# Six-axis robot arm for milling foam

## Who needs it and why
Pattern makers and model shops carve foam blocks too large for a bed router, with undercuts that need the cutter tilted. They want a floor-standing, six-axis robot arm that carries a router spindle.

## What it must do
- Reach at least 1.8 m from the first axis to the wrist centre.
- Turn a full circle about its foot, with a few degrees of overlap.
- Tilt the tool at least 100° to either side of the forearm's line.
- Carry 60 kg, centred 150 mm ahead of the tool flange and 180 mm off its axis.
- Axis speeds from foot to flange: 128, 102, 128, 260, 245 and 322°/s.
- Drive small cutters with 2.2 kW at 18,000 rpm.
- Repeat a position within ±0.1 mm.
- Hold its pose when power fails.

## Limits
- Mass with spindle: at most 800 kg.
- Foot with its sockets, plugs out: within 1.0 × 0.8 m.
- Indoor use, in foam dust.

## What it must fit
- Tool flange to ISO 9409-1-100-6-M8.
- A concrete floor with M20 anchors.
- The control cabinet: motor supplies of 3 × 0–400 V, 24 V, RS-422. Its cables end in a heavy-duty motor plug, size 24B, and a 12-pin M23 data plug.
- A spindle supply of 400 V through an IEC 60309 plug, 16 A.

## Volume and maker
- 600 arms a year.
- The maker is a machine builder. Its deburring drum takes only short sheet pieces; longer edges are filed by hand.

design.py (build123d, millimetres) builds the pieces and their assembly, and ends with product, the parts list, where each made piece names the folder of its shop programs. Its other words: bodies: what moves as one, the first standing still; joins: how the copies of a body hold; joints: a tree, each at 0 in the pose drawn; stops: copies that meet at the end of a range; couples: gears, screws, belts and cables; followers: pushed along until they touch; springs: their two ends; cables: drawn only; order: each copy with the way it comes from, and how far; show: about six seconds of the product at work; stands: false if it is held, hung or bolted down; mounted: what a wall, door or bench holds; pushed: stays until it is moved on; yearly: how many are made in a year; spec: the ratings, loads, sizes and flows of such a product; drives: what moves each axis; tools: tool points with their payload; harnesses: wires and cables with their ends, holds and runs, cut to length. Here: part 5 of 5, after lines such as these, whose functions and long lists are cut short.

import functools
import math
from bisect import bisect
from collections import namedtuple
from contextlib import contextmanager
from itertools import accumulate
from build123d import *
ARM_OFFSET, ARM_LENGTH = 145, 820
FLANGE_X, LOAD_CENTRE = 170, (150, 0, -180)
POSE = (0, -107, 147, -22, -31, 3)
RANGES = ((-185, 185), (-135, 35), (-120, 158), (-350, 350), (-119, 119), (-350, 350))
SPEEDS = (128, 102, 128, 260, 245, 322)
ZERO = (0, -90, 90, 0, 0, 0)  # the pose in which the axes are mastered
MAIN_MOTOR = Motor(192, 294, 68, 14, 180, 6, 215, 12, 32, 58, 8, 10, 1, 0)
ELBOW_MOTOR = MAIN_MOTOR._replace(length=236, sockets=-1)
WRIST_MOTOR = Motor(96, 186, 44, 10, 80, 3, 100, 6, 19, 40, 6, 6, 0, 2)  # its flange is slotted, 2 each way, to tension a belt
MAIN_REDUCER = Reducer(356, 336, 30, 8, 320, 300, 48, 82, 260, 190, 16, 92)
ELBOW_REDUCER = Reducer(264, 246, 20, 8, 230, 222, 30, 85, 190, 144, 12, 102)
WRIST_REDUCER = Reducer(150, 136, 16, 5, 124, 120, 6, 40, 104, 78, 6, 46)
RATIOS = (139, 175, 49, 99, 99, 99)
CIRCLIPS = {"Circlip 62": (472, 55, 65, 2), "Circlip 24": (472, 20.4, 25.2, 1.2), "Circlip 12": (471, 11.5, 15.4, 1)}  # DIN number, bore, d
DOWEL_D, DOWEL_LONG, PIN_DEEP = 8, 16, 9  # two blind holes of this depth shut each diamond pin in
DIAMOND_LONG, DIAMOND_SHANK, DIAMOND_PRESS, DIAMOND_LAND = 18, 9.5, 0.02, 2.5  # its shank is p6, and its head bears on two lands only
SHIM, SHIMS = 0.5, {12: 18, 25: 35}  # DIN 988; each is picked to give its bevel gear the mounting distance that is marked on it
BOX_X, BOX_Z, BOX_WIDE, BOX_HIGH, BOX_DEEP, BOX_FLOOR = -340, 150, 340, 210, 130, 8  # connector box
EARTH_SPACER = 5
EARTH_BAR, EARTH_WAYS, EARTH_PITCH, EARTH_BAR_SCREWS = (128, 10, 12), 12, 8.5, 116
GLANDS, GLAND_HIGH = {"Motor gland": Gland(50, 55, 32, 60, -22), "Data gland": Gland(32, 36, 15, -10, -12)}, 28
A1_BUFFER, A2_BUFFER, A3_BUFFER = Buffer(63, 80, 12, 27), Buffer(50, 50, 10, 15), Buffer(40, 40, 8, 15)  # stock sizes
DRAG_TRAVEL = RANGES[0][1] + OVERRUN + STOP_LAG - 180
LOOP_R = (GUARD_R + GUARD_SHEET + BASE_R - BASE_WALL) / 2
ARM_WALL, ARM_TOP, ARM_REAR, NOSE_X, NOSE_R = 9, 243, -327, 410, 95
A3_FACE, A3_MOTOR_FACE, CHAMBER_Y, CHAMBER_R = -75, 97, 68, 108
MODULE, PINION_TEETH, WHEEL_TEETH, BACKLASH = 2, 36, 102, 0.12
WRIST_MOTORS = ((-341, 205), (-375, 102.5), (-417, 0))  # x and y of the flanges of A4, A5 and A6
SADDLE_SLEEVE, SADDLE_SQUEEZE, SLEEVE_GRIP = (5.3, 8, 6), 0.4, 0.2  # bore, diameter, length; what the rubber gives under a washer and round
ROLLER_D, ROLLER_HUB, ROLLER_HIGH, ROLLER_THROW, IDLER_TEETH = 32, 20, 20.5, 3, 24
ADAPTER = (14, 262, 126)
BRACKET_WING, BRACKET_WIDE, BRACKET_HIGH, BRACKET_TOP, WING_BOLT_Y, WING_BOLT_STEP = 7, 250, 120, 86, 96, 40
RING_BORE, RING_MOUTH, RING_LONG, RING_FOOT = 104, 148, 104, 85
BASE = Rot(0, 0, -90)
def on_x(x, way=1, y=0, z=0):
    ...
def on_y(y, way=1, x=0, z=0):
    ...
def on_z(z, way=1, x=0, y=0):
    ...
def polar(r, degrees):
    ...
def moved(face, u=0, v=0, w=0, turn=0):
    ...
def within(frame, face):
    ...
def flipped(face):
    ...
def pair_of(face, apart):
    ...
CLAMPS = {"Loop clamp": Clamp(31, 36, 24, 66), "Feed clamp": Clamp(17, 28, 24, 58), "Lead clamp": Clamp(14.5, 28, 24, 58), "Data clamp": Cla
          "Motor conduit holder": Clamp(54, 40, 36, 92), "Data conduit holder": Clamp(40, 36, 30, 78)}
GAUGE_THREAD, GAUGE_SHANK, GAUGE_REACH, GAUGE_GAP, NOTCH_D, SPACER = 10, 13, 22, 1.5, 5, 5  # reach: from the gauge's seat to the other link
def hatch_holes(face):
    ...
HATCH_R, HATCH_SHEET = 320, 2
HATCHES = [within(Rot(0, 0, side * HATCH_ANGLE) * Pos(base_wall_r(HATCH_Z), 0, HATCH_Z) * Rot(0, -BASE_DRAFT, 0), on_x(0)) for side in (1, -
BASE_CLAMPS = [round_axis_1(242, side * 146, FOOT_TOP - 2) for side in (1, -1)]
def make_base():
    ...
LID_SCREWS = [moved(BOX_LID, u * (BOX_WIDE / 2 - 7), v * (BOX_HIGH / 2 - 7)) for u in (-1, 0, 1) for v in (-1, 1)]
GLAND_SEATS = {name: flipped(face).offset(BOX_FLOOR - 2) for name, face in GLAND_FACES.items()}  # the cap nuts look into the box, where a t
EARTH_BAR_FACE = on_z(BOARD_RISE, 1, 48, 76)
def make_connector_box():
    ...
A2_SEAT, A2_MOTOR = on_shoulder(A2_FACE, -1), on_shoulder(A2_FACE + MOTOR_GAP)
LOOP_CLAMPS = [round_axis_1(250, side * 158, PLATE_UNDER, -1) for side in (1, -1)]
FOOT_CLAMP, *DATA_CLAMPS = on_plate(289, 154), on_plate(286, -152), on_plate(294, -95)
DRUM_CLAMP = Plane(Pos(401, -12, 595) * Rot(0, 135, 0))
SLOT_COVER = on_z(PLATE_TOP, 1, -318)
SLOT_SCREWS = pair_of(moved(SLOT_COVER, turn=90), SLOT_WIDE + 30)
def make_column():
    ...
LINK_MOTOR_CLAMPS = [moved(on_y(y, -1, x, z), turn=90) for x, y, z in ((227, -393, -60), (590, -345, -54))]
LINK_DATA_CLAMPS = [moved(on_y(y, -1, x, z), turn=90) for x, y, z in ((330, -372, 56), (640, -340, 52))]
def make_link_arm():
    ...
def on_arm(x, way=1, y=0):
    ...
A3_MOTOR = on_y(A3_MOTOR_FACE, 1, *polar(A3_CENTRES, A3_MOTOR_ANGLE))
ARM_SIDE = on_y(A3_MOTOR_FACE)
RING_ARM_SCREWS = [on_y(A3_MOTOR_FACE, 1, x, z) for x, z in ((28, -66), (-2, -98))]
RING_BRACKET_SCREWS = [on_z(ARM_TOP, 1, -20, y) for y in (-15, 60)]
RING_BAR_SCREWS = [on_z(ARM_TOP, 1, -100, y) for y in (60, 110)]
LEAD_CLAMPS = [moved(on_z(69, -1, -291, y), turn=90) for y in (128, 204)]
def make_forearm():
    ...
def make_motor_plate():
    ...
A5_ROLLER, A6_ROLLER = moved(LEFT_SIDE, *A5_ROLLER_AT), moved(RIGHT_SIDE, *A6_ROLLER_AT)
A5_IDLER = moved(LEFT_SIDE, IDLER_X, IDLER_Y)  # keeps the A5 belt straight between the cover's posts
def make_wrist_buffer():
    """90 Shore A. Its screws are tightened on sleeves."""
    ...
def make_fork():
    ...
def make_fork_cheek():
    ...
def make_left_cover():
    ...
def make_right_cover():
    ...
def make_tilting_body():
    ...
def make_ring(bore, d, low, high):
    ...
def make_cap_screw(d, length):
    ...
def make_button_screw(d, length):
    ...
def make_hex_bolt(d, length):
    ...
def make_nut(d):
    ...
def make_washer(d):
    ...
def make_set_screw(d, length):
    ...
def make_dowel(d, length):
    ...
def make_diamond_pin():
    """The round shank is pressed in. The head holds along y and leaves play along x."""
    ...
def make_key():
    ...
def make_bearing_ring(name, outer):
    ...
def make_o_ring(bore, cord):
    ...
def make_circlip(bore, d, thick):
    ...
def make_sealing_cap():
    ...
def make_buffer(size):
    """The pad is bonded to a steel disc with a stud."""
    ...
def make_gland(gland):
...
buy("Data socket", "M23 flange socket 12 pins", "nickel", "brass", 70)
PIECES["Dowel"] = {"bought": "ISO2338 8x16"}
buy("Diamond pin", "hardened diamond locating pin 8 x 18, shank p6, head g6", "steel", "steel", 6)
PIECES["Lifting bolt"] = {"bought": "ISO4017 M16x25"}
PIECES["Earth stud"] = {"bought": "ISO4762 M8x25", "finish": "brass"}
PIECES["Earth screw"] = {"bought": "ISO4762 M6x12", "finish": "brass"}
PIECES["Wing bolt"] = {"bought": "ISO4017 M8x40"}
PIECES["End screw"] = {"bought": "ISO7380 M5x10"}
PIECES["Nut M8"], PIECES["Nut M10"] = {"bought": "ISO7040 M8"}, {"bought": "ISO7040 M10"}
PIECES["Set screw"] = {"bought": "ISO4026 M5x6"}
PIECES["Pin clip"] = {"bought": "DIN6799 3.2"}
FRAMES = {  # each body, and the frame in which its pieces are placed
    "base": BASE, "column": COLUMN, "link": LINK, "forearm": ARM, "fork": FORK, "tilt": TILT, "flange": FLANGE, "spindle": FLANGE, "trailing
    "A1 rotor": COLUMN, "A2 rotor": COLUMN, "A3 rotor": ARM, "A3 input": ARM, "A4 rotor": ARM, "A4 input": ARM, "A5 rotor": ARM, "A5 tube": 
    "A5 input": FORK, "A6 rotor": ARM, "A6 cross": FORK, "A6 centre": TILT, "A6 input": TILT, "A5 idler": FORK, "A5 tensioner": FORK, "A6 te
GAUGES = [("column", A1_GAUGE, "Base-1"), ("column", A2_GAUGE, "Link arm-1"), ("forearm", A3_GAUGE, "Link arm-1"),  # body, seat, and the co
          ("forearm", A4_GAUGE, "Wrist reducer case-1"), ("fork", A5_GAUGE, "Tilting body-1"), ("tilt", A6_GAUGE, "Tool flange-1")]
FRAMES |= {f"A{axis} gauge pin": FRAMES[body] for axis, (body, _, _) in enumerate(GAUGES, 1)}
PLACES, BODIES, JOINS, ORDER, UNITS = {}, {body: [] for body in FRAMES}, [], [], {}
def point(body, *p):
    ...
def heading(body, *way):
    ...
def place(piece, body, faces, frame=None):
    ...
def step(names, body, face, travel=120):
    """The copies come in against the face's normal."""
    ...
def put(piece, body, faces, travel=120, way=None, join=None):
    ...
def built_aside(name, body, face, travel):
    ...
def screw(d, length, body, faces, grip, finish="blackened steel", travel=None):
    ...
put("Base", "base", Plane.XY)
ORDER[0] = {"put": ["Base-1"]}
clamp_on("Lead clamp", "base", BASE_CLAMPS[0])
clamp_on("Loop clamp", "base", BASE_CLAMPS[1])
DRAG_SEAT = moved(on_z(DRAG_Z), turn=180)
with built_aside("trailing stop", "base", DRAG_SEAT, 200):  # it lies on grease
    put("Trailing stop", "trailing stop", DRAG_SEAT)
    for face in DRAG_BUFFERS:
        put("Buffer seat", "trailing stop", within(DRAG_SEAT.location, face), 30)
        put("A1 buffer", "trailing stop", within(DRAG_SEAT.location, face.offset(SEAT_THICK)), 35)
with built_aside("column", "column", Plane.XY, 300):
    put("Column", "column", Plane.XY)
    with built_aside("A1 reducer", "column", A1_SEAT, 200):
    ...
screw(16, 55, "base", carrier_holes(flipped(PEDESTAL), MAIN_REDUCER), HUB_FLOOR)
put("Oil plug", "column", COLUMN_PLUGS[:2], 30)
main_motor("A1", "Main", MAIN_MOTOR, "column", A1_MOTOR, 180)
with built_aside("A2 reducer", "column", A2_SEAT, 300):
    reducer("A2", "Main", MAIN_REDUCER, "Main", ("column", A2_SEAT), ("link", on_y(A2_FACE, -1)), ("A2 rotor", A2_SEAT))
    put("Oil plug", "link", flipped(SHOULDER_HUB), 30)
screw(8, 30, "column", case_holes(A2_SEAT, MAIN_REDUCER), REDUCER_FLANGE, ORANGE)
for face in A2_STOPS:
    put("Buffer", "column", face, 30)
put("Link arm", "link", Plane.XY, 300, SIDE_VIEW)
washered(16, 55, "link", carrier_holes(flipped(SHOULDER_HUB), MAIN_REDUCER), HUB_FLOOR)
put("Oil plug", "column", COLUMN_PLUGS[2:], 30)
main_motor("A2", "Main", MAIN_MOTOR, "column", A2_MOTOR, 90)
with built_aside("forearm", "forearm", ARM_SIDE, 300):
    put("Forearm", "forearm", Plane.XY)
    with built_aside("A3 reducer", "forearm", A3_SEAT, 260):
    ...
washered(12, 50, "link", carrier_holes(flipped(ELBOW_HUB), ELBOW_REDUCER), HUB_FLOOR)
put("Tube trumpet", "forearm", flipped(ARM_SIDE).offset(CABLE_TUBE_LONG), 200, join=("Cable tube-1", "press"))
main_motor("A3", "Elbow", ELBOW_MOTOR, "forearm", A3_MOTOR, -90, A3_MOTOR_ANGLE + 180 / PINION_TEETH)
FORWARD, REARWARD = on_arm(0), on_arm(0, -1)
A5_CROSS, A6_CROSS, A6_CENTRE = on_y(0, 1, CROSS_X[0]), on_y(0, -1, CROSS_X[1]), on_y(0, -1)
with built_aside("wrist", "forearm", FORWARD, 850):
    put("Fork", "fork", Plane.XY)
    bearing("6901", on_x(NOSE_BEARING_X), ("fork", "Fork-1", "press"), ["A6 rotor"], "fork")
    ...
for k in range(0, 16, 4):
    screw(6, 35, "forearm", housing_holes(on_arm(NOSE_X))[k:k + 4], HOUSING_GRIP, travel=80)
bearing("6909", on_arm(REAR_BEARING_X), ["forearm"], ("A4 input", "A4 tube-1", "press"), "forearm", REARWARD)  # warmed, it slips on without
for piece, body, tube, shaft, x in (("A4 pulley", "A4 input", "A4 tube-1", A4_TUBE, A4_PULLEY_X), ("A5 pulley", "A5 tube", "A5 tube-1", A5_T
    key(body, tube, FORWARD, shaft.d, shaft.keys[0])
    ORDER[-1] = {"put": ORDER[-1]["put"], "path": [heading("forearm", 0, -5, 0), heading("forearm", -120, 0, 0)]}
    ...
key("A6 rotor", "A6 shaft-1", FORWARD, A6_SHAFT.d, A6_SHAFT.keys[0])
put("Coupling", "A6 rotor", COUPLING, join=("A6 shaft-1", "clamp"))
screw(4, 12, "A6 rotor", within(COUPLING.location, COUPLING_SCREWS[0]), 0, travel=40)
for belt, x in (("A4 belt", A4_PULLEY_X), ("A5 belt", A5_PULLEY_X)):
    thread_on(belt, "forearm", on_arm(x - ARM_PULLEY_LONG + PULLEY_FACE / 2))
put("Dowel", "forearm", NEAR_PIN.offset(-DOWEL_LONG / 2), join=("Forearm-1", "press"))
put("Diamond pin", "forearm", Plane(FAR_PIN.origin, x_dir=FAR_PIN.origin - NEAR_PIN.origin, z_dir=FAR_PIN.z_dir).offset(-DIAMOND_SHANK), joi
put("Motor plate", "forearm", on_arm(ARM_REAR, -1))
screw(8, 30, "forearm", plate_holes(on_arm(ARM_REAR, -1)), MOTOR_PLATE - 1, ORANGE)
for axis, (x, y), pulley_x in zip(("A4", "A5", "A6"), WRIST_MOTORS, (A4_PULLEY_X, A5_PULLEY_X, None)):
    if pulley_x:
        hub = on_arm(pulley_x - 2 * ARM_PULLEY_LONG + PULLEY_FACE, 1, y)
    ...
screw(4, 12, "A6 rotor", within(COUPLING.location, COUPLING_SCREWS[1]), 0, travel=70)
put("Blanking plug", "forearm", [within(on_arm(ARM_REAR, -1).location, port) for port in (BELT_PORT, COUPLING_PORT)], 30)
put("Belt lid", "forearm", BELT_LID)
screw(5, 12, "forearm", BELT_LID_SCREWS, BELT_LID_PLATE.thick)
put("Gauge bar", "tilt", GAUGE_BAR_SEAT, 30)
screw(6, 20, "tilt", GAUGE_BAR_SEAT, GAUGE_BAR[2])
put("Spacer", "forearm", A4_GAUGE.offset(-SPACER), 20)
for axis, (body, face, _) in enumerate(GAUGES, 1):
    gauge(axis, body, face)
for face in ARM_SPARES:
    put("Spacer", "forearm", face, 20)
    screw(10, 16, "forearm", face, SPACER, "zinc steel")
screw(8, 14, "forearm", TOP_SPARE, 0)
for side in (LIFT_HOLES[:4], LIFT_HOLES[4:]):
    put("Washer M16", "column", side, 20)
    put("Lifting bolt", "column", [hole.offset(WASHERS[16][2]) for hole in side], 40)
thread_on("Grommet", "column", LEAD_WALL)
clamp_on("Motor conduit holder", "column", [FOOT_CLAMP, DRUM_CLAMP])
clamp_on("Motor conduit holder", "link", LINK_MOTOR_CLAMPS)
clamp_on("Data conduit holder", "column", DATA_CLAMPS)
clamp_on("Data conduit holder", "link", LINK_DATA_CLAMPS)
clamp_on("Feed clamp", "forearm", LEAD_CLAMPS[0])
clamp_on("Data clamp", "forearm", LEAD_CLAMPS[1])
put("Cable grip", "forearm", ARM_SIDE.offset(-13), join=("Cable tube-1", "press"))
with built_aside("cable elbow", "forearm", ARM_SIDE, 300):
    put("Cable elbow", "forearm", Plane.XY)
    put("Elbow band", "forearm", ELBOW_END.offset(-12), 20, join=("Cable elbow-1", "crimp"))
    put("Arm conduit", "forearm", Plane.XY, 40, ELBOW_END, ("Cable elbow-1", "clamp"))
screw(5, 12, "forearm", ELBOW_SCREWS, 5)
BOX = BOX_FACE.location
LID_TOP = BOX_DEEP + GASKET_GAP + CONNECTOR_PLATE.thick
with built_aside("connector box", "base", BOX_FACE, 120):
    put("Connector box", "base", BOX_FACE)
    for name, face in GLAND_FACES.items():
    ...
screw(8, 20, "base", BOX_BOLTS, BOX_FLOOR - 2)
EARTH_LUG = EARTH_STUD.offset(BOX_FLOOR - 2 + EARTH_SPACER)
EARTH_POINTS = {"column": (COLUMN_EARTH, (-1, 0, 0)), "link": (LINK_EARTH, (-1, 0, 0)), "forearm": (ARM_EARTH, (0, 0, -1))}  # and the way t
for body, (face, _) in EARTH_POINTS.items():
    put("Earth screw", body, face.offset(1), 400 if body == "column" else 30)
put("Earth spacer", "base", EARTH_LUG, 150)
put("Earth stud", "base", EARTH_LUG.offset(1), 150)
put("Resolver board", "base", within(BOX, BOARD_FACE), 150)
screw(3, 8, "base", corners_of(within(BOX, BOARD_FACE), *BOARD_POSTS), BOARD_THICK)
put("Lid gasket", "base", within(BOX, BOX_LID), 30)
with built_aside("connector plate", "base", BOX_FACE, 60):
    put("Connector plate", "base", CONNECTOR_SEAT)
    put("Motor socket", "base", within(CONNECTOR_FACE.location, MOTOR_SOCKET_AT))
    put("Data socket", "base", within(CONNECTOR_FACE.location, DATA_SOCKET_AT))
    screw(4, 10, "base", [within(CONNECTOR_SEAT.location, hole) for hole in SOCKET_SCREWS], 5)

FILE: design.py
screw(5, 16, "base", [within(BOX, hole) for hole in LID_SCREWS], LID_TOP - BOX_DEEP)
for face in HATCHES:  # the loops are laid and their clamps latched through these
    put("Service cover", "base", face, 60)
    for row in (hatch_holes(face)[:3], hatch_holes(face)[3:]):
        screw(5, 10, "base", row, HATCH_SHEET)
put("Slot cover", "column", moved(SLOT_COVER, turn=180))
screw(6, 12, "column", SLOT_SCREWS, SLOT_ANGLE.thick)

# ---------------------------------------------------------------- spindle and guide rings
TOOL, MOUNT = on_x(0), on_x(ADAPTER[0])
put("Diamond pin", "flange", within(TOOL.location, moved(TOOL_PIN.offset(-DIAMOND_SHANK), turn=90)), join=("Tool flange-1", "press"))
with built_aside("adapter plate", "flange", TOOL, 60):
    put("Adapter plate", "flange", TOOL)
    put("Wing bolt", "flange", wing_holes(flipped(TOOL)), 45)
screw(8, 14, "flange", [within(TOOL.location, hole) for hole in TOOL_SCREWS], ADAPTER_GRIP)
with built_aside("spindle", "flange", TOOL, 60):
    step([place(f"Spindle {part}", "spindle" if part == "shaft" else "flange", Plane.XY)[0] for part in ("body", "gasket", "box", "nose", "cap", "grille", "gland", "shaft")], "flange", TOOL)
    put("Spindle bracket", "flange", MOUNT, way=flipped(MOUNT))
    screw(6, 20, "flange", [within(MOUNT.location, hole) for hole in BRACKET_SCREWS], 0)
put("Nut M8", "flange", wing_holes(MOUNT.offset(BRACKET_WING)), 30)
put("Collet", "spindle", SPINDLE_AXIS, 40, flipped(SPINDLE_AXIS))
put("Collet nut", "spindle", SPINDLE_AXIS, 40, flipped(SPINDLE_AXIS))
put("Cutter", "spindle", SPINDLE_AXIS, 60, flipped(SPINDLE_AXIS), ("Collet-1", "clamp"))

RING_BRACKET_FACE, RING_BAR_FACE = on_z(ARM_TOP, 1, 0), on_z(ARM_TOP + BAR_POST + BAR_SIDE / 2, 1, RING_BAR_SCREWS[0].origin.X)
RING_ARM_FACE = Plane((0, A3_MOTOR_FACE, 0), x_dir=(-1, 0, 0), z_dir=(0, 1, 0))
RING_FEET = [
    within(RING_BRACKET_FACE.location * leg_place(RING_BRACKET, 2), moved(on_z(RING_BRACKET.thick, 1, *RING_BRACKET.holes[-1][:2]), turn=-12)),
    within(RING_BAR_FACE.location, moved(BAR_FACE, turn=-34)),
    within(RING_ARM_FACE.location * leg_place(RING_ARM, 2), moved(on_z(RING_ARM.thick, 1, *RING_ARM.holes[-1][:2]), turn=24))]
with built_aside("ring bracket", "forearm", RING_BRACKET_FACE, 60):
    put("Ring bracket", "forearm", RING_BRACKET_FACE)
    put("Guide ring", "forearm", RING_FEET[0])
    put("Nut M10", "forearm", flipped(RING_FEET[0]).offset(RING_BRACKET.thick), 16)
screw(8, 20, "forearm", RING_BRACKET_SCREWS, RING_BRACKET.thick)
put("Bar post", "forearm", RING_BAR_SCREWS)
put("Ring bar", "forearm", RING_BAR_FACE)
screw(8, 90, "forearm", RING_BAR_SCREWS, BAR_POST + BAR_SIDE)
put("Guide ring", "forearm", RING_FEET[1])
put("Ring arm", "forearm", RING_ARM_FACE, 300)
screw(8, 20, "forearm", RING_ARM_SCREWS, RING_ARM.thick)
put("Conduit eye", "forearm", within(RING_ARM_FACE.location, EYE_AT))
screw(6, 16, "forearm", pair_of(within(RING_ARM_FACE.location, EYE_AT), EYE_SCREWS), CLAMP_FOOT)
put("Guide ring", "forearm", RING_FEET[2])
put("Nut M10", "forearm", flipped(RING_FEET[2]).offset(RING_ARM.thick), 16)
CEE_FACE = Plane((-270, 358, -54), x_dir=(1, 0, 0), z_dir=(0, -0.44, 0.9))
step([place(f"CEE {part}", "forearm", CEE_FACE)[0] for part in ("plug", "collar", "coupler")], "forearm", REARWARD)  # they hang between their two leads


# ================================================================ wiring
# The cabinet is left out; the arm's cables end at the two sockets of the connector box.
# Rail                 Source in the cabinet                    Load                                   Cable
# 3 x 0-400 V, 14 A    one servo amplifier each (48 A peak)     motors A1 and A2                       Motors, 4 mm2 with PE, screened
# 3 x 0-400 V, 10 A    servo amplifier (32 A peak)              motor A3                               Motors, 2.5 mm2 with PE, screened
# 3 x 0-400 V, 5 A     one servo amplifier each (16 A peak)     motors A4, A5 and A6                   Motors, 0.75 mm2 with PE, screened
# 24 V, 6 x 1 A        brake outputs of the amplifiers          six brakes, closed without power       Motors, a screened pair in each cable
# 24 V, 0.5 A          control supply, fused on the board       resolver board; RS-422 to the control  Board link
# 2 V at 8 kHz         two amplifiers on the board, 0.1 A each  six resolvers, and their thermistors   Resolvers, twisted pairs, screened
# 3 x 0-400 V, 5 A     spindle inverter                         spindle, with its fan on the shaft     the inverter's lead, then Spindle, screened
# Emergency stop, gate and enabling switch act on two channels in the cabinet: they cut all amplifiers and the inverter, and the brakes close.
# All screens are earthed in the glands of the connector box and in the motors' plugs; through the elbow a copper braid carries the motor cables' screens on.
# The socket's two leading PE contacts feed the earth bar. From it each motor, and base, column, link arm and forearm, has a protective conductor of its own.
HEADER_X, HEADER_Y, LINK_HEADER = -33, range(-52, 29, 16), (28, 54)  # on the board
DATA_NETS = ("+24V", "GND", "TX_P", "TX_N", "RX_P", "RX_N")
COLOURS = ("white", "brown", "green", "yellow", "grey", "pink", "blue", "red")  # DIN 47100
MOTOR_CABLES = ((4, 13, 14), (4, 13, 14), (2.5, 10.5, 10), *[(0.75, 7.5, 5)] * 3)  # mm2, diameter and amps
SPINDLE_CORES = (("SPINDLE_U", "black", 5), ("SPINDLE_V", "brown", 5), ("SPINDLE_W", "grey", 5), ("PE", "green-yellow", 0))
SPINDLE_CABLE = {"kind": "4x1.5 screened robot cable white", "d": 9, "cores": [[name, str(pin), str(pin), colour, amps] for pin, (name, colour, amps) in enumerate(SPINDLE_CORES, 1)]}

FRAMES["box"] = BASE * BOX


def resolver_nets(axis):
    return f"EXC{1 + axis // 4}", "GND", f"SIN{axis}_P", f"SIN{axis}_N", f"COS{axis}_P", f"COS{axis}_N", f"TEMP{axis}", "GND", "SCREEN"


def end_at(copy, by, body, face, **more):
    return {"on": copy, "by": by, "at": point(body, face.origin), "out": heading(body, face.z_dir), **more}


def motor_ends(socket, pins):
    ends = {}
    for axis, motor in enumerate((MAIN_MOTOR, MAIN_MOTOR, ELBOW_MOTOR, *[WRIST_MOTOR] * 3), 1):
        case, _, body, face = UNITS[f"A{axis} motor"]
        ends[f"A{axis}"] = end_at(case, f"{'M23' if motor.sockets else 'M17'} {pins}", body, within(face.location, motor_sockets(motor)[socket]), keyed="by length and label", fitted_in_place=True)
    if socket == 0:  # an angled plug leads the thick cable down into the well
        ends["A1"]["exit"] = heading("column", 0, 0, -1)
    return ends


def held(kind, number, body, face):
    return {"by": f"{kind}-{number}", "at": point(body, face.offset(CLAMPS[kind].rise).origin), "along": heading(body, face.y_dir)}


def in_gland(name):
    return {"by": f"{name}-1", "at": point("box", GLAND_SEATS[name].offset(7).origin), "along": heading("box", 0, 0, 1)}


def in_grip(hole):
    return {"by": "Cable grip-1", "at": point("forearm", moved(ARM_SIDE, GRIP_HOLES[hole][0], 0, -5).origin), "along": heading("forearm", ARM_SIDE.z_dir)}


def breakout(body, at, along):
    return {"at": point(body, *at), "along": heading(body, Vector(along).normalized())}


def led(body, *points):
    return [point(body, *p) for p in points]


def covered(cover, *via):
    return {"via": list(via), "cover": cover}


def base_loop(side):
    """The U that rolls between the guard and the base's wall as the column turns."""
    return led("base", *((*polar(LOOP_R, side * a), z) for a, z in ((112, 56), (84, 54), (52, 58), (18, 110), (5, 245), (18, 376), (52, 428), (88, 432), (122, 432))))


def through_elbow(aside):
    bend = [ARM_SIDE.offset(6 + s).origin + ELBOW_WAY * (ELBOW_BEND - c) for c, s in (polar(ELBOW_BEND, a) for a in (45, 90))]
    return led("forearm", *(p + Vector(aside, 0, 0) for p in bend), *(conduit_line() @ t + (conduit_line() % t).cross(Vector(0, -aside, 0)) for t in (0.2, 0.45, 0.7, 1)))


def stripped(body, at, along):
    """Where the cables' jackets end, and their cores go on singly."""
    return {"by": "strip", "body": "base" if body == "box" else body, **breakout(body, at, along)}


Core = namedtuple("Core", "axis net number pin colour mm2 amps")
MOTOR_CORES = [Core(axis, name if name == "PE" else f"{name}{axis}", 6 * axis - 6 + pin, pin, *rest) for axis, (mm2, _, amps) in enumerate(MOTOR_CABLES, 1)
               for pin, (name, *rest) in enumerate((("U", "black", mm2, amps), ("V", "brown", mm2, amps), ("PE", "green-yellow", mm2, 0),
                                                    ("BRAKE_PLUS", "red", 0.34, 1), ("BRAKE_MINUS", "blue", 0.34, 1), ("W", "grey", mm2, amps)), 1)]
LIVE_CORES = [core for core in MOTOR_CORES if core.net != "PE"]


def single(core, start, end):
    return [core.net, start, end, f"{core.mm2} mm2 {core.colour} flex 600 V", core.amps]


# Both bundles are laid untwisted with A3 at mid-travel. They fill a quarter of the cable tube, and are gripped at its end in the forearm.
# A3's 139 degrees each way fall on the 0.39 m along its axis, 360 degrees a metre. The thin resolver cables bear 375; the motor cables would not,
# so only their fine-stranded cores, which bear 800, pass the elbow.
MOTOR_HARNESS = {
    "name": "Motors",
    "after": "Earth stud-1",  # the clamps and the elbow are screwed on open, and latched by hand round the laid harness
    "ends": {"socket": end_at("Motor socket-1", f"heavy-duty {len(LIVE_CORES) + 2}", "box", flipped(MOTOR_SOCKET_AT.offset(LID_TOP - 14)),
                              drawn="Motor socket-1", amps=25, fitted_in_place=True), **motor_ends(0, 6),
             "tails": stripped("box", GLAND_SEATS["Motor gland"].offset(GLAND_HIGH + 6).origin, (0, 0, 1)),
             "cores": stripped("link", LINK_MOTOR_CLAMPS[1].offset(CLAMPS["Motor conduit holder"].rise).origin + Vector(36, 0, 0), (1, 0, 0)),
             "bar": end_at("Earth bar-1", "ferrule", "box", within(EARTH_BAR_FACE.location, on_y(-EARTH_BAR[1] / 2, -1, 0, EARTH_BAR[2] / 2)),
                           row=heading("box", 1, 0, 0), pitch=EARTH_PITCH),
             "earth": end_at("Earth stud-1", "ring M8", "base", Plane(EARTH_LUG.origin, z_dir=EARTH_LUG.y_dir), row=heading("base", EARTH_LUG.z_dir)),
             **{body: end_at(f"Earth screw-{k}", "ring M6", body, Plane(face.origin, z_dir=way), row=heading(body, face.z_dir))
                for k, (body, (face, way)) in enumerate(EARTH_POINTS.items(), 1)}},
    "holds": {
        "gland": in_gland("Motor gland"), "floor": held("Loop clamp", 1, "base", BASE_CLAMPS[1]), "plate": held("Loop clamp", 2, "column", LOOP_CLAMPS[1]),
        "slot": breakout("column", (-256, 0, 476), (0, 3, 2)), "well": breakout("column", (-140, 50, 552), (1, 1, 0.3)),
        "foot": held("Motor conduit holder", 1, "column", FOOT_CLAMP), "drum": held("Motor conduit holder", 2, "column", DRUM_CLAMP),
        "lower": held("Motor conduit holder", 3, "link", LINK_MOTOR_CLAMPS[0]), "upper": held("Motor conduit holder", 4, "link", LINK_MOTOR_CLAMPS[1]),
        "grip": in_grip(0), "rear": held("Feed clamp", 1, "forearm", LEAD_CLAMPS[0]), "fan": breakout("forearm", (-350, 130, 22), (-1, 0, -1))},
    "runs": [
        covered("ties", "socket", 290, *led("box", (72, 4, 96), (106, 28, 90), (140, 0, 85), (130, -48, 80), (86, -54, 72)), "tails"),  # a service loop: the lid lifts off by 200
        ["gland", 27, "tails", 125, *led("box", (52, 5, 68), (48, 35, 45)), "bar", 120, "earth"],
        covered("braid", "gland", 200, "floor", 1710, *base_loop(-1), "plate", 112, "slot", 145, "foot"),
        ["well", 175, *led("column", (-100, 108, 540)), "column"],
        ["upper", 125, *led("link", (645, -366, -70)), "link"],
        ["fan", 230, *led("forearm", (-350, 95, -35), (-280, 80, -50)), "forearm"],
        covered("braid", "slot", 180, *led("column", (-235, 32, 528), (-190, 28, 546)), "well"),
        covered("sleeve", "well", 147, "A1"),
        covered("sleeve", "well", 745, *led("column", (-70, 150, 570), (70, 170, 630), (120, 215, 672), (124, 268, 700), (150, 268, 790), (195, 240, 905)), "A2"),
        covered("conduit 40", "foot", 960, *led("column", (-170, 256, 514), (0, 312, 514), (200, 250, 515), (350, 165, 541), (420, 80, 566)), "drum",
                800, *led("column", (448, -172, 572), (450, -295, 572), (446, -385, 650), (425, -425, 780)), "lower", 372, "upper"),
        covered("braid", "upper", 36, "cores", 690, *led("link", (740, -385, -36), (840, -300, -8)), *led("forearm", (-8, -170, 0)), "grip",
                462, *through_elbow(-7), *led("forearm", (-215, 145, 96), (-246, 132, 56)), "rear", 66, "fan"),
        covered("sleeve", "fan", 315, *led("forearm", (-370, 170, -70), (-310, 225, -140)), "A3"),
        *(covered("sleeve", "fan", long, *led("forearm", (x - 85, (2 * y + 130) / 3, -28)), axis)
          for (axis, long), (x, y) in zip((("A4", 195), ("A5", 210), ("A6", 290)), WRIST_MOTORS))],
    "cables": [{"kind": f"4x{mm2} + 2x0.34 screened torsion robot cable 1000 V", "d": d, "from": "tails", "to": f"A{axis}" if axis < 3 else "cores",
                "cores": [[core.net, str(core.number), str(core.pin if axis < 3 else core.number), f"{core.colour} {core.mm2} mm2", core.amps] for core in MOTOR_CORES if core.axis == axis]}
               for axis, (mm2, d, _) in enumerate(MOTOR_CABLES, 1)],
    "wires": [
        *(single(core, f"socket.{pin}", f"tails.{core.number}") for pin, core in enumerate(LIVE_CORES, 1)),
        *(single(core, f"bar.{core.axis}", f"tails.{core.number}") for core in MOTOR_CORES if core.net == "PE"),
        *(single(core, f"cores.{core.number}", f"A{core.axis}.{core.pin}") for core in MOTOR_CORES if core.axis >= 3),
        *(["PE", f"bar.{way}", end, "4 mm2 green-yellow flex 600 V"] for way, end in
          enumerate([*(f"socket.{len(LIVE_CORES) + k}" for k in (1, 2)), *(f"{name}.1" for name in (*EARTH_POINTS, "earth"))], len(MOTOR_CABLES) + 1))],
}
RESOLVER_HARNESS = {
    "name": "Resolvers",
    "after": "Screw M3x8-4",
    "ends": {**{f"J{axis}": {"board": "Resolver board-1", "ref": f"J{axis}", "keyed": "by label"} for axis in range(1, 7)}, **motor_ends(1, 12)},
    "holds": {
        "box": in_gland("Data gland"), "floor": held("Lead clamp", 1, "base", BASE_CLAMPS[0]), "plate": held("Lead clamp", 2, "column", LOOP_CLAMPS[0]),
        "slot": breakout("column", (-284, 4, 474), (-0.5, -3, 2)), "foot": held("Data conduit holder", 1, "column", DATA_CLAMPS[0]),
        "side": held("Data conduit holder", 2, "column", DATA_CLAMPS[1]), "lower": held("Data conduit holder", 3, "link", LINK_DATA_CLAMPS[0]),
        "upper": held("Data conduit holder", 4, "link", LINK_DATA_CLAMPS[1]), "rear": held("Data clamp", 1, "forearm", LEAD_CLAMPS[1]),
        "grip": in_grip(1), "fan": breakout("forearm", (-360, 200, 18), (-1, 0, -1))},
    "runs": [
        *([f"J{axis}", 205, *led("box", (-68, y / 2 - 6, 88)), "box"] for axis, y in enumerate(HEADER_Y, 1)),
        covered("braid", "box", 230, *led("base", (-300, 36, 118)), "floor", 1520, *base_loop(1), "plate", 116, "slot", 155, "foot"),
        ["slot", 540, *led("column", (-262, -36, 530), (-195, -14, 556), (-135, 70, 590), (-78, 124, 660), (-82, 132, 745)), "A1"],
        ["slot", 1015, *led("column", (-262, -40, 524), (-195, -10, 536), (-140, 90, 536), (-60, 175, 550), (80, 175, 615), (136, 215, 670), (140, 280, 700), (160, 300, 790), (200, 305, 895)), "A2"],
        covered("conduit 29", "foot", 294, *led("column", (-160, -244, 516)), "side", 900, *led("column", (130, -330, 535), (240, -400, 630), (255, -415, 820)), "lower", 316, "upper"),
        covered("braid", "upper", 670, *led("link", (760, -372, 36), (845, -295, 12)), *led("forearm", (11, -170, 0)), "grip",
                505, *through_elbow(10), *led("forearm", (-215, 185, 98), (-246, 198, 56)), "rear", 80, "fan"),
        ["fan", 315, *led("forearm", (-385, 245, -60), (-315, 300, -128)), "A3"],
        *(["fan", long, *led("forearm", (x - 120, (2 * y + 200) / 3, -44)), axis] for (axis, long), (x, y) in zip((("A4", 230), ("A5", 285), ("A6", 370)), WRIST_MOTORS))],
    "cables": [{"kind": "8x0.14 thin-wall twisted-pair screened torsion robot cable", "d": 4.8, "from": f"J{axis}", "to": f"A{axis}",
                "cores": [[name, str(pin), str(pin), colour, 0.04] for pin, (name, colour) in enumerate(zip(resolver_nets(axis), (*COLOURS, "black")), 1)]} for axis in range(1, 7)],
}
BOARD_LINK = {
    "name": "Board link",
    "after": "Resolver board-1",
    "ends": {"J7": {"board": "Resolver board-1", "ref": "J7"},
             "socket": end_at("Data socket-1", "M23 12", "box", flipped(DATA_SOCKET_AT.offset(LID_TOP - 12)), drawn="Data socket-1")},
    "runs": [covered("twisted", "J7", 290, *led("box", (-45, 50, 56), (5, 48, 66), (22, 76, 76), (-20, 84, 88), (-76, 66, 96)), "socket")],
    "wires": [[name, f"J7.{pin}", f"socket.{pin}", f"0.25 mm2 {colour}", 0.5 if pin < 3 else 0.05] for pin, (name, colour) in enumerate(zip(DATA_NETS, COLOURS), 1)],
}
SPINDLE_LEAD = {
    "name": "Spindle",
    "ends": {"spindle": end_at("Spindle body-1", "lead", "flange", SPINDLE_GLAND.rotated((-45, 0, 0)), drawn="Spindle gland-1"),
             "plug": end_at("CEE plug-1", "mould", "forearm", CEE_FACE.offset(CEE_LONG), drawn="CEE plug-1")},
    "runs": [["spindle", 2660, *led("forearm", (985, -78, 458), (988, -25, 452), (970, 20, 410), (930, 57, 307), (900, 118, 213), (865, 132, 100), (770, 142, 105), (640, 141, 195), (420, 136, 254)),
              *led("forearm", *(moved(foot, u, 0, RING_FOOT - 18).origin for foot in RING_FEET[:2] for u in (70, 0, -70))),
              *led("forearm", (-330, 372, 274), (-480, 363, 213), (-575, 348, 149), (-560, 335, 102), (-440, 329, 77), (-320, 326, 75)), "plug"]],
    "cables": [{**SPINDLE_CABLE, "from": "spindle", "to": "plug"}],
}
HARNESSES = [MOTOR_HARNESS, RESOLVER_HARNESS, BOARD_LINK, SPINDLE_LEAD]

# The inverter's lead belongs to the site. It passes the third ring and hangs to the floor, where it needs 2.5 m of slack; it is only drawn
COUPLER_TAIL = flipped(CEE_FACE).offset(CEE_TAIL)
INVERTER_LEAD = {"d": SPINDLE_CABLE["d"], "finish": "white plastic", "through": [[body, point(body, at), heading(body, Vector(way).normalized())] for body, at, way in (
    ("forearm", COUPLER_TAIL.origin, COUPLER_TAIL.z_dir), ("forearm", (-272, 490, -205), (0, 1, 0)), ("forearm", (-232, 530, -145), (1, -0.4, 0.4)),
    ("forearm", RING_FEET[2].offset(RING_FOOT).origin, -RING_FEET[2].x_dir), ("forearm", (-100, 420, -195), (0.64, 0, -0.77)),
    ("base", (-95, 500, 295), (0, 0.1, -1)), ("base", (-260, 520, 5), (-1, 0, 0)), ("base", (-560, 440, 5), (-1, -0.4, 0)))]}


# ================================================================ joints and drives
def hinge(name, on, moves, frame, at, axis, **more):
    return {"name": name, "type": "hinge", "on": on, "moves": moves, "at": point(frame, at), "axis": heading(frame, *axis), **more}


ORIGIN, X, Y = Vector(), (1, 0, 0), (0, 1, 0)
LINKS = ("base", "column", "link", "forearm", "fork", "tilt", "flange")
AXES = ((0, 0, -1), Y, Y, (-1, 0, 0), Y, (-1, 0, 0))
JOINTS = [hinge(f"A{k + 1}", LINKS[k], LINKS[k + 1], LINKS[k + 1], ORIGIN, AXES[k], range=[end - POSE[k] for end in RANGES[k]]) for k in range(6)]
JOINTS += [hinge(body, on, body, body, at, axis) for body, on, at, axis in (
    ("A1 rotor", "column", ORIGIN, AXES[0]), ("A2 rotor", "column", A2_SEAT.origin, Y), ("A3 input", "forearm", ORIGIN, Y), ("A3 rotor", "forearm", A3_MOTOR.origin, Y),
    ("A4 input", "fork", FORWARD.origin, AXES[3]), ("A4 rotor", "forearm", Vector(*WRIST_MOTORS[0], ARM_OFFSET), AXES[3]),
    ("A5 input", "tilt", ORIGIN, Y), ("A5 cross", "fork", A5_CROSS.origin, Y), ("A5 tube", "fork", on_arm(A5_APEX).origin, X),
    ("A5 rotor", "forearm", Vector(*WRIST_MOTORS[1], ARM_OFFSET), X), ("A6 input", "tilt", ORIGIN, X), ("A6 centre", "tilt", ORIGIN, Y),
    ("A6 cross", "fork", A6_CROSS.origin, Y), ("A6 rotor", "fork", on_arm(A6_APEX).origin, X), ("spindle", "flange", SPINDLE_AXIS.origin, (0, 0, -1)),
    ("A5 idler", "fork", A5_IDLER.origin, Y), ("A5 tensioner", "fork", A5_ROLLER.origin, Y), ("A6 tensioner", "fork", A6_ROLLER.origin, Y))]
JOINTS += [hinge("trailing stop", "base", "trailing stop", "base", DRAG_SEAT.origin, AXES[0], range=[-DRAG_TRAVEL, DRAG_TRAVEL])]
STOPS = [{"joint": "trailing stop", "at": side * DRAG_TRAVEL, "between": ["Trailing stop-1", "Base-1"]} for side in (1, -1)]
SPRINGS = []
for axis, (body, face, track) in enumerate(GAUGES, 1):
    pin = f"A{axis} gauge pin"
    JOINTS.append({"name": pin, "type": "slide", "on": body, "moves": pin, "at": point(body, face.origin), "axis": heading(body, -face.z_dir),
                   "range": [0, PIN_TRAVEL], "after": {f"A{axis}": ZERO[axis - 1] - POSE[axis - 1]}})
    STOPS += [{"joint": pin, "at": 0, "between": [f"Pin clip-{2 * axis}", f"Gauge cartridge-{axis}"]}, {"joint": pin, "at": PIN_TRAVEL, "between": [f"Gauge pin-{axis}", track]}]
    SPRINGS.append({"copy": f"Gauge spring-{axis}", "from": [body, point(body, face.offset(SPRING_FLOOR).origin)], "to": [pin, point(pin, face.offset(PIN_CLIPS[0]).origin)]})


def couple(follows, drive, *between, **more):
    return {"follows": follows, "drive": drive, "between": list(between), **more}


COUPLES = [couple(shaft, axis, *UNITS[f"{axis} reducer"], ratio=way * ratio, unit=True) for (shaft, axis, way), ratio in
           zip((("A1 rotor", "A1", 1), ("A2 rotor", "A2", -1), ("A3 input", "A3", 1), ("A4 input", "A4", 1), ("A5 input", "A5", 1), ("A6 input", "A6", 1)), RATIOS)]
COUPLES += [
    couple("A3 rotor", "A3 input", "Input pinion-3", "Centre wheel-1", ratio=-WHEEL_TEETH / PINION_TEETH),
    couple("A4 rotor", "A4 input", "Motor pulley-1", "A4 pulley-1", belt="A4 belt-1"),
    couple("A5 cross", "A5 input", "Wrist pulley-1", "Wrist pulley-2", belt="A5 wrist belt-1"),
    couple("A5 tube", "A5 cross", "Bevel ring-1", "Bevel pinion-1", ratio=1),
    couple("A5 rotor", "A5 tube", "Motor pulley-2", "A5 pulley-1", belt="A5 belt-1"),
    couple("A6 centre", "A6 input", "Bevel pinion-3", "Bevel wheel-2", ratio=1),
    couple("A6 cross", "A6 centre", "Wrist pulley-3", "Wrist pulley-4", belt="A6 wrist belt-1"),
    couple("A6 rotor", "A6 cross", "Bevel wheel-1", "Bevel pinion-2", ratio=-1),
    couple("A5 idler", "A5 input", "Idler shell-1", "Wrist pulley-2", belt="A5 wrist belt-1"),
    couple("A5 tensioner", "A5 input", "Tensioner shell-1", "Wrist pulley-2", belt="A5 wrist belt-1", crossed=True),
    couple("A6 tensioner", "A6 centre", "Tensioner shell-2", "Wrist pulley-4", belt="A6 wrist belt-1", crossed=True),
]
# Rated: the motor's standstill torque through the gearing at 0.8, or the reducer's rating if that is less.
TORQUES = ((3000, 7500), (3750, 9000), (1500, 3700), (260, 650), (260, 650), (260, 650))
DRIVES = [{"joint": f"A{k + 1}", "by": list(UNITS[f"A{k + 1} motor"][:2]), "rated": rated, "peak": peak, "speed": SPEEDS[k], "brake": True} for k, (rated, peak) in enumerate(TORQUES)]
DRIVES[4]["with"] = DRIVES[5]["with"] = "A4"  # A6's motor and cross shaft also turn once for each turn of A5
DRIVES.append({"joint": "spindle", "by": ["Spindle body-1", "Spindle shaft-1"], "rated": 1.16, "peak": 2, "speed": 18000 * 6})


def copies(piece, part):
    return [location * part for location in PLACES[piece]]


if __name__ == "__main__":
    assembly = Compound(children=[
        *copies("Base", make_base()),  # Base
        *copies("Connector box", make_connector_box()),  # Connector box
        *copies("Connector plate", make_connector_plate()),  # Connector plate
        *copies("Resolver board", make_resolver_board()),  # Resolver board
        *copies("Column", make_column()),  # Column
        *copies("Slot cover", make_slot_cover()),  # Slot cover
        *copies("Trailing stop", make_trailing_stop()),  # Trailing stop
        *copies("Input pinion", make_input_pinion()),  # Input pinion
        *copies("Link arm", make_link_arm()),  # Link arm
        *copies("Forearm", make_forearm()),  # Forearm
        *copies("Centre wheel", make_centre_wheel()),  # Centre wheel
        *copies("Cable tube", make_cable_tube()),  # Cable tube
        *copies("Motor plate", make_motor_plate()),  # Motor plate
        *copies("Belt lid", make_belt_lid()),  # Belt lid
        *copies("A4 tube", make_a4_tube()),  # A4 tube
        *copies("A5 tube", make_a5_tube()),  # A5 tube
        *copies("A6 shaft", make_a6_shaft()),  # A6 shaft
        *copies("Wrist housing", make_wrist_housing()),  # Wrist housing
        *copies("Fork", make_fork()),  # Fork
        *copies("Fork cheek", make_fork_cheek()),  # Fork cheek
        *copies("Left cover", make_left_cover()),  # Left cover
        *copies("Right cover", make_right_cover()),  # Right cover
        *copies("Tilting body", make_tilting_body()),  # Tilting body
        *copies("Bevel shaft", make_bevel_shaft()),  # Bevel shaft
        *copies("Bearing cartridge", make_bearing_cartridge()),  # Bearing cartridge
        *copies("Tool flange", make_tool_flange()),  # Tool flange
        *copies("Gauge cartridge", make_gauge_cartridge()),  # Gauge cartridge
        *copies("Adapter plate", make_adapter_plate()),  # Adapter plate
        *copies("Spindle bracket", make_spindle_bracket()),  # Spindle bracket
        *copies("Ring bracket", make_ring_bracket()),  # Ring bracket
        *copies("Ring bar", make_ring_bar()),  # Ring bar
        *copies("Bar post", make_bar_post()),  # Bar post
        *copies("Ring arm", make_ring_arm()),  # Ring arm
        *copies("Service cover", make_service_cover()),  # Service cover
        *copies("Lid gasket", make_lid_gasket()),  # Lid gasket
        *copies("Gauge pin", make_gauge_pin()),  # Gauge pin
        *copies("Gauge spring", make_gauge_spring()),  # Gauge spring
        *copies("Gauge bar", make_gauge_bar()),  # Gauge bar
        *copies("Buffer seat", make_buffer_seat()),  # Buffer seat
        *copies("Loop guard", make_loop_guard()),  # Loop guard
        *copies("Wrist buffer", make_wrist_buffer()),  # Wrist buffer
        *copies("Steady spacer", make_steady_spacer()),  # Steady spacer
        *copies("Main motor case", make_motor_case(MAIN_MOTOR)),  # Main motor case
        *copies("Main motor stator", make_motor_stator(MAIN_MOTOR)),  # Main motor stator
        *copies("Main motor rotor", make_motor_rotor(MAIN_MOTOR)),  # Main motor rotor
        *copies("Main motor brake", make_motor_brake(MAIN_MOTOR)),  # Main motor brake
        *copies("Main motor resolver", make_motor_resolver(MAIN_MOTOR)),  # Main motor resolver
        *copies("Elbow motor case", make_motor_case(ELBOW_MOTOR)),  # Elbow motor case
        *copies("Elbow motor stator", make_motor_stator(ELBOW_MOTOR)),  # Elbow motor stator
        *copies("Elbow motor rotor", make_motor_rotor(ELBOW_MOTOR)),  # Elbow motor rotor
        *copies("Elbow motor brake", make_motor_brake(ELBOW_MOTOR)),  # Elbow motor brake
        *copies("Elbow motor resolver", make_motor_resolver(ELBOW_MOTOR)),  # Elbow motor resolver
        *copies("Wrist motor case", make_motor_case(WRIST_MOTOR)),  # Wrist motor case
        *copies("Wrist motor stator", make_motor_stator(WRIST_MOTOR)),  # Wrist motor stator
        *copies("Wrist motor rotor", make_motor_rotor(WRIST_MOTOR)),  # Wrist motor rotor
        *copies("Wrist motor brake", make_motor_brake(WRIST_MOTOR)),  # Wrist motor brake
        *copies("Wrist motor resolver", make_motor_resolver(WRIST_MOTOR)),  # Wrist motor resolver
        *copies("Main reducer case", make_reducer_case(MAIN_REDUCER)),  # Main reducer case
        *copies("Main reducer carrier", make_reducer_carrier(MAIN_REDUCER)),  # Main reducer carrier
        *copies("Main reducer disc", make_reducer_disc(MAIN_REDUCER)),  # Main reducer disc
        *copies("Main reducer bearing", make_main_bearing(MAIN_REDUCER)),  # Main reducer bearing
        *copies("Main reducer seal", make_output_seal(MAIN_REDUCER)),  # Main reducer seal
        *copies("Main reducer crank", make_main_crank()),  # Main reducer crank
        *copies("Elbow reducer case", make_reducer_case(ELBOW_REDUCER)),  # Elbow reducer case
        *copies("Elbow reducer carrier", make_reducer_carrier(ELBOW_REDUCER)),  # Elbow reducer carrier
        *copies("Elbow reducer disc", make_reducer_disc(ELBOW_REDUCER)),  # Elbow reducer disc
        *copies("Elbow reducer bearing", make_main_bearing(ELBOW_REDUCER)),  # Elbow reducer bearing
        *copies("Elbow reducer seal", make_output_seal(ELBOW_REDUCER)),  # Elbow reducer seal
        *copies("Elbow reducer crank", make_elbow_crank()),  # Elbow reducer crank
        *copies("Wrist reducer case", make_reducer_case(WRIST_REDUCER)),  # Wrist reducer case
        *copies("Wrist reducer carrier", make_reducer_carrier(WRIST_REDUCER)),  # Wrist reducer carrier
        *copies("Wrist reducer disc", make_reducer_disc(WRIST_REDUCER)),  # Wrist reducer disc
        *copies("Wrist reducer bearing", make_main_bearing(WRIST_REDUCER)),  # Wrist reducer bearing
        *copies("Wrist reducer seal", make_output_seal(WRIST_REDUCER)),  # Wrist reducer seal
        *copies("A4 reducer crank", make_a4_crank()),  # A4 reducer crank
        *copies("A5 reducer crank", make_a5_crank()),  # A5 reducer crank
        *copies("A6 reducer crank", make_a6_crank()),  # A6 reducer crank
        *copies("Bearing 6002 inner", make_bearing_ring("6002", False)),  # Bearing 6002 inner
        *copies("Bearing 6002 outer", make_bearing_ring("6002", True)),  # Bearing 6002 outer
        *copies("Bearing 6005 inner", make_bearing_ring("6005", False)),  # Bearing 6005 inner
        *copies("Bearing 6005 outer", make_bearing_ring("6005", True)),  # Bearing 6005 outer
        *copies("Bearing 6909 inner", make_bearing_ring("6909", False)),  # Bearing 6909 inner
        *copies("Bearing 6909 outer", make_bearing_ring("6909", True)),  # Bearing 6909 outer
        *copies("Bearing 6305 inner", make_bearing_ring("6305", False)),  # Bearing 6305 inner
        *copies("Bearing 6305 outer", make_bearing_ring("6305", True)),  # Bearing 6305 outer
        *copies("Bearing 6701 inner", make_bearing_ring("6701", False)),  # Bearing 6701 inner
        *copies("Bearing 6701 outer", make_bearing_ring("6701", True)),  # Bearing 6701 outer
        *copies("Bearing 6805 inner", make_bearing_ring("6805", False)),  # Bearing 6805 inner
        *copies("Bearing 6805 outer", make_bearing_ring("6805", True)),  # Bearing 6805 outer
        *copies("Bearing 6811 inner", make_bearing_ring("6811", False)),  # Bearing 6811 inner
        *copies("Bearing 6811 outer", make_bearing_ring("6811", True)),  # Bearing 6811 outer
        *copies("Bearing 6814 inner", make_bearing_ring("6814", False)),  # Bearing 6814 inner

        *copies("Bearing 6814 outer", make_bearing_ring("6814", True)),  # Bearing 6814 outer
        *copies("Bearing 6901 inner", make_bearing_ring("6901", False)),  # Bearing 6901 inner
        *copies("Bearing 6901 outer", make_bearing_ring("6901", True)),  # Bearing 6901 outer
        *copies("Bearing 6904 inner", make_bearing_ring("6904", False)),  # Bearing 6904 inner
        *copies("Bearing 6904 outer", make_bearing_ring("6904", True)),  # Bearing 6904 outer
        *copies("O ring motor", make_o_ring(MAIN_MOTOR.pilot - 3.2, 2)),  # O ring motor
        *copies("O ring main", make_o_ring(MAIN_REDUCER.spigot - 3.2, 2)),  # O ring main
        *copies("O ring elbow", make_o_ring(ELBOW_REDUCER.spigot - 3.2, 2)),  # O ring elbow
        *copies("O ring wrist", make_o_ring(WRIST_REDUCER.spigot - 3.2, 2)),  # O ring wrist
        *copies("Spindle body", make_spindle_body()),  # Spindle body
        *copies("Spindle gasket", make_spindle_gasket()),  # Spindle gasket
        *copies("Spindle box", make_spindle_box()),  # Spindle box
        *copies("Spindle nose", make_spindle_nose()),  # Spindle nose
        *copies("Spindle cap", make_spindle_cap()),  # Spindle cap
        *copies("Spindle grille", make_spindle_grille()),  # Spindle grille
        *copies("Spindle gland", make_spindle_gland()),  # Spindle gland
        *copies("Spindle shaft", make_spindle_shaft()),  # Spindle shaft
        *copies("Collet nut", make_collet_nut()),  # Collet nut
        *copies("Collet", make_collet()),  # Collet
        *copies("Cutter", make_cutter()),  # Cutter
        *copies("Key", make_key()),  # Key
        *copies("Bevel pinion", make_bevel_pinion()),  # Bevel pinion
        *copies("Bevel wheel", make_bevel_wheel(A6_SHAFT.d)),  # Bevel wheel
        *copies("Bevel ring", make_bevel_wheel(A5_TUBE.d)),  # Bevel ring
        *copies("Motor pulley", make_arm_pulley(WRIST_MOTOR.shaft)),  # Motor pulley
        *copies("A4 pulley", make_arm_pulley(A4_TUBE.d, "6005")),  # A4 pulley
        *copies("A5 pulley", make_arm_pulley(A5_TUBE.d)),  # A5 pulley
        *copies("Wrist pulley", make_wrist_pulley()),  # Wrist pulley
        *copies("Tensioner hub", make_roller_hub(ROLLER_THROW)),  # Tensioner hub
        *copies("Tensioner shell", make_roller_shell()),  # Tensioner shell
        *copies("Idler hub", make_roller_hub(0)),  # Idler hub
        *copies("Idler shell", make_roller_shell(IDLER_TEETH)),  # Idler shell
        *copies("Coupling", make_coupling()),  # Coupling
        *copies("Circlip 12", make_circlip(*CIRCLIPS["Circlip 12"][1:])),  # Circlip 12
        *copies("Circlip 24", make_circlip(*CIRCLIPS["Circlip 24"][1:])),  # Circlip 24
        *copies("Circlip 62", make_circlip(*CIRCLIPS["Circlip 62"][1:])),  # Circlip 62
        *copies("Pin clip", make_circlip(*PIN_CLIP)),  # Pin clip
        *copies("Shim 12", make_ring(12, SHIMS[12], 0, SHIM)),  # Shim 12
        *copies("Shim 25", make_ring(25, SHIMS[25], 0, SHIM)),  # Shim 25
        *copies("Tube seal", make_seal("Tube seal")),  # Tube seal
        *copies("Trunnion seal", make_seal("Trunnion seal")),  # Trunnion seal
        *copies("Cartridge seal", make_seal("Cartridge seal")),  # Cartridge seal
        *copies("A4 crank seal", make_seal("A4 crank seal")),  # A4 crank seal
        *copies("A5 crank seal", make_seal("A5 crank seal")),  # A5 crank seal
        *copies("A5 tube seal", make_seal("A5 tube seal")),  # A5 tube seal
        *copies("A6 shaft seal", make_seal("A6 shaft seal")),  # A6 shaft seal
        *copies("Sealing cap", make_sealing_cap()),  # Sealing cap
        *copies("Washer M6", make_washer(6)),  # Washer M6
        *copies("Washer M12", make_washer(12)),  # Washer M12
        *copies("Washer M16", make_washer(16)),  # Washer M16
        *copies("Shaft washer", make_ring(5.3, 15, 0, 1.2)),  # Shaft washer
        *copies("Spacer", make_ring(10.5, 18, 0, SPACER)),  # Spacer
        *copies("Pinion washer", make_ring(13.5, 44, 0, 4)),  # Pinion washer
        *copies("Pulley washer", make_ring(5.5, 18, 0, 2)),  # Pulley washer
        *copies("Oil plug", make_set_screw(16, 10)),  # Oil plug
        *copies("A1 buffer", make_buffer(A1_BUFFER)),  # A1 buffer
        *copies("Buffer", make_buffer(A2_BUFFER)),  # Buffer
        *copies("A3 buffer", make_buffer(A3_BUFFER)),  # A3 buffer
        *copies("Saddle sleeve", make_ring(*SADDLE_SLEEVE[:2], 0, SADDLE_SLEEVE[2])),  # Saddle sleeve
        *copies("Gauge cap", make_gauge_cap()),  # Gauge cap
        *copies("Snap ring", make_circlip(*SNAP_RING)),  # Snap ring
        *copies("Loop clamp", make_clamp("Loop clamp")),  # Loop clamp
        *copies("Feed clamp", make_clamp("Feed clamp")),  # Feed clamp
        *copies("Lead clamp", make_clamp("Lead clamp")),  # Lead clamp
        *copies("Data clamp", make_clamp("Data clamp")),  # Data clamp
        *copies("Motor conduit holder", make_clamp("Motor conduit holder")),  # Motor conduit holder
        *copies("Data conduit holder", make_clamp("Data conduit holder")),  # Data conduit holder
        *copies("Guide ring", make_guide_ring()),  # Guide ring
        *copies("Conduit eye", make_eye()),  # Conduit eye
        *copies("Cable elbow", make_cable_elbow()),  # Cable elbow
        *copies("Elbow band", make_ring(CONDUIT_D + 10, CONDUIT_D + 11.6, 0, 9)),  # Elbow band
        *copies("Arm conduit", make_arm_conduit()),  # Arm conduit
        *copies("Earth bar", make_earth_bar()),  # Earth bar
        *copies("Edge trim", make_edge_trim()),  # Edge trim
        *copies("Cable grip", make_cable_grip()),  # Cable grip
        *copies("Grommet", make_grommet()),  # Grommet
        *copies("Blanking plug", make_blanking_plug()),  # Blanking plug
        *copies("Tube trumpet", make_tube_trumpet()),  # Tube trumpet
        *copies("Motor gland", make_gland(GLANDS["Motor gland"])),  # Motor gland
        *copies("Motor gland nut", make_gland_nut(GLANDS["Motor gland"])),  # Motor gland nut
        *copies("Data gland", make_gland(GLANDS["Data gland"])),  # Data gland
        *copies("Data gland nut", make_gland_nut(GLANDS["Data gland"])),  # Data gland nut
        *copies("CEE plug", make_cee_plug()),  # CEE plug
        *copies("CEE collar", make_cee_collar()),  # CEE collar
        *copies("CEE coupler", make_cee_coupler()),  # CEE coupler
        *copies("Motor socket", make_motor_socket()),  # Motor socket
        *copies("Data socket", make_data_socket()),  # Data socket
        *copies("Dowel", make_dowel(DOWEL_D, DOWEL_LONG)),  # Dowel
        *copies("Diamond pin", make_diamond_pin()),  # Diamond pin
        *copies("Lifting bolt", make_hex_bolt(16, 25)),  # Lifting bolt
        *copies("Earth stud", make_cap_screw(8, 25)),  # Earth stud
        *copies("Earth screw", make_cap_screw(6, 12)),  # Earth screw
        *copies("Earth spacer", make_ring(8.4, 15, -EARTH_SPACER, 0)),  # Earth spacer
        *copies("Wing bolt", make_hex_bolt(8, 40)),  # Wing bolt
        *copies("End screw", make_button_screw(5, 10)),  # End screw
        *copies("Nut M8", make_nut(8)),  # Nut M8
        *copies("Nut M10", make_nut(10)),  # Nut M10
        *copies("Set screw", make_set_screw(5, 6)),  # Set screw
        *copies("Screw M6x20", make_cap_screw(6, 20)),  # Screw M6x20
        *copies("Painted screw M8x30", make_cap_screw(8, 30)),  # Painted screw M8x30
        *copies("Screw M16x55", make_cap_screw(16, 55)),  # Screw M16x55
        *copies("Screw M12x25", make_cap_screw(12, 25)),  # Screw M12x25
        *copies("Screw M12x35", make_cap_screw(12, 35)),  # Screw M12x35
        *copies("Screw M12x50", make_cap_screw(12, 50)),  # Screw M12x50
        *copies("Screw M5x25", make_cap_screw(5, 25)),  # Screw M5x25
        *copies("Screw M6x35", make_cap_screw(6, 35)),  # Screw M6x35
        *copies("Screw M6x16", make_cap_screw(6, 16)),  # Screw M6x16
        *copies("Screw M8x35", make_cap_screw(8, 35)),  # Screw M8x35
        *copies("Screw M4x12", make_cap_screw(4, 12)),  # Screw M4x12
        *copies("Painted screw M6x55", make_cap_screw(6, 55)),  # Painted screw M6x55
        *copies("Screw M5x12", make_cap_screw(5, 12)),  # Screw M5x12
        *copies("A4 belt", make_belt(BELTS["A4 belt"])),  # A4 belt
        *copies("A5 belt", make_belt(BELTS["A5 belt"])),  # A5 belt
        *copies("A5 wrist belt", make_belt(BELTS["A5 wrist belt"])),  # A5 wrist belt
        *copies("A6 wrist belt", make_belt(BELTS["A6 wrist belt"])),  # A6 wrist belt
        *copies("Screw M8x20", make_cap_screw(8, 20)),  # Screw M8x20
        *copies("Screw M3x8", make_cap_screw(3, 8)),  # Screw M3x8
        *copies("Screw M4x10", make_cap_screw(4, 10)),  # Screw M4x10
        *copies("Screw M4x20", make_cap_screw(4, 20)),  # Screw M4x20
        *copies("Screw M6x12", make_cap_screw(6, 12)),  # Screw M6x12
        *copies("Screw M8x14", make_cap_screw(8, 14)),  # Screw M8x14
        *copies("Screw M8x90", make_cap_screw(8, 90)),  # Screw M8x90
        *copies("Screw M5x10", make_cap_screw(5, 10)),  # Screw M5x10
        *copies("Screw M5x16", make_cap_screw(5, 16)),  # Screw M5x16
        *copies("Screw M6x25", make_cap_screw(6, 25)),  # Screw M6x25
        *copies("Screw M10x16", make_cap_screw(10, 16)),  # Screw M10x16
    ])

product = {
    "name": "Six-axis milling robot",
    "yearly": 600,
    "pieces": PIECES,
    "bodies": BODIES,
    "joins": JOINS,
    "joints": JOINTS,
    "couples": COUPLES,
    "stops": STOPS,
    "springs": SPRINGS,
    "followers": [{"joint": "trailing stop", "between": ["A1 buffer-1", "Column-1"], "pushed": True}],
    "drives": DRIVES,
    "tools": [{"on": "Tool flange-1", "at": point("flange", *LOAD_CENTRE), "payload_kg": 60}],  # at the rated load's centre, not at the cutter's tip
    "harnesses": HARNESSES,
    "cables": [INVERTER_LEAD],
    "order": ORDER,
    "show": [
        {"move": {"A1": -25, "A2": 40, "A3": -32, "A4": 22, "A5": -17, "A6": -3, "spindle": 720}, "seconds": 1.6},
        {"move": {"A1": 25, "spindle": 2160}, "seconds": 1.4},
        {"move": {"A1": -10, "A2": 58, "A3": -68, "A4": 50, "A5": 10, "A6": -50, "spindle": 3600}, "seconds": 1.4},
        {"move": {"A1": 0, "A2": 25, "A3": -75, "A4": 22, "A5": 125, "A6": 87, "spindle": 4320}, "seconds": 1.3},
        {"move": {"A2": 0, "A3": 0, "A4": 0, "A5": 0, "A6": 0}, "seconds": 1.3}],
    "stands": False,
    "mounted": ["Base-1"],  # on eight M20 anchors and two pins of the floor
    "spec": {"grams": 665000 + 16000, "volts": 400, "mates": [["Tool flange-1", "PCD 100"]]},  # the arm, and an estimate for spindle and guide rings
}
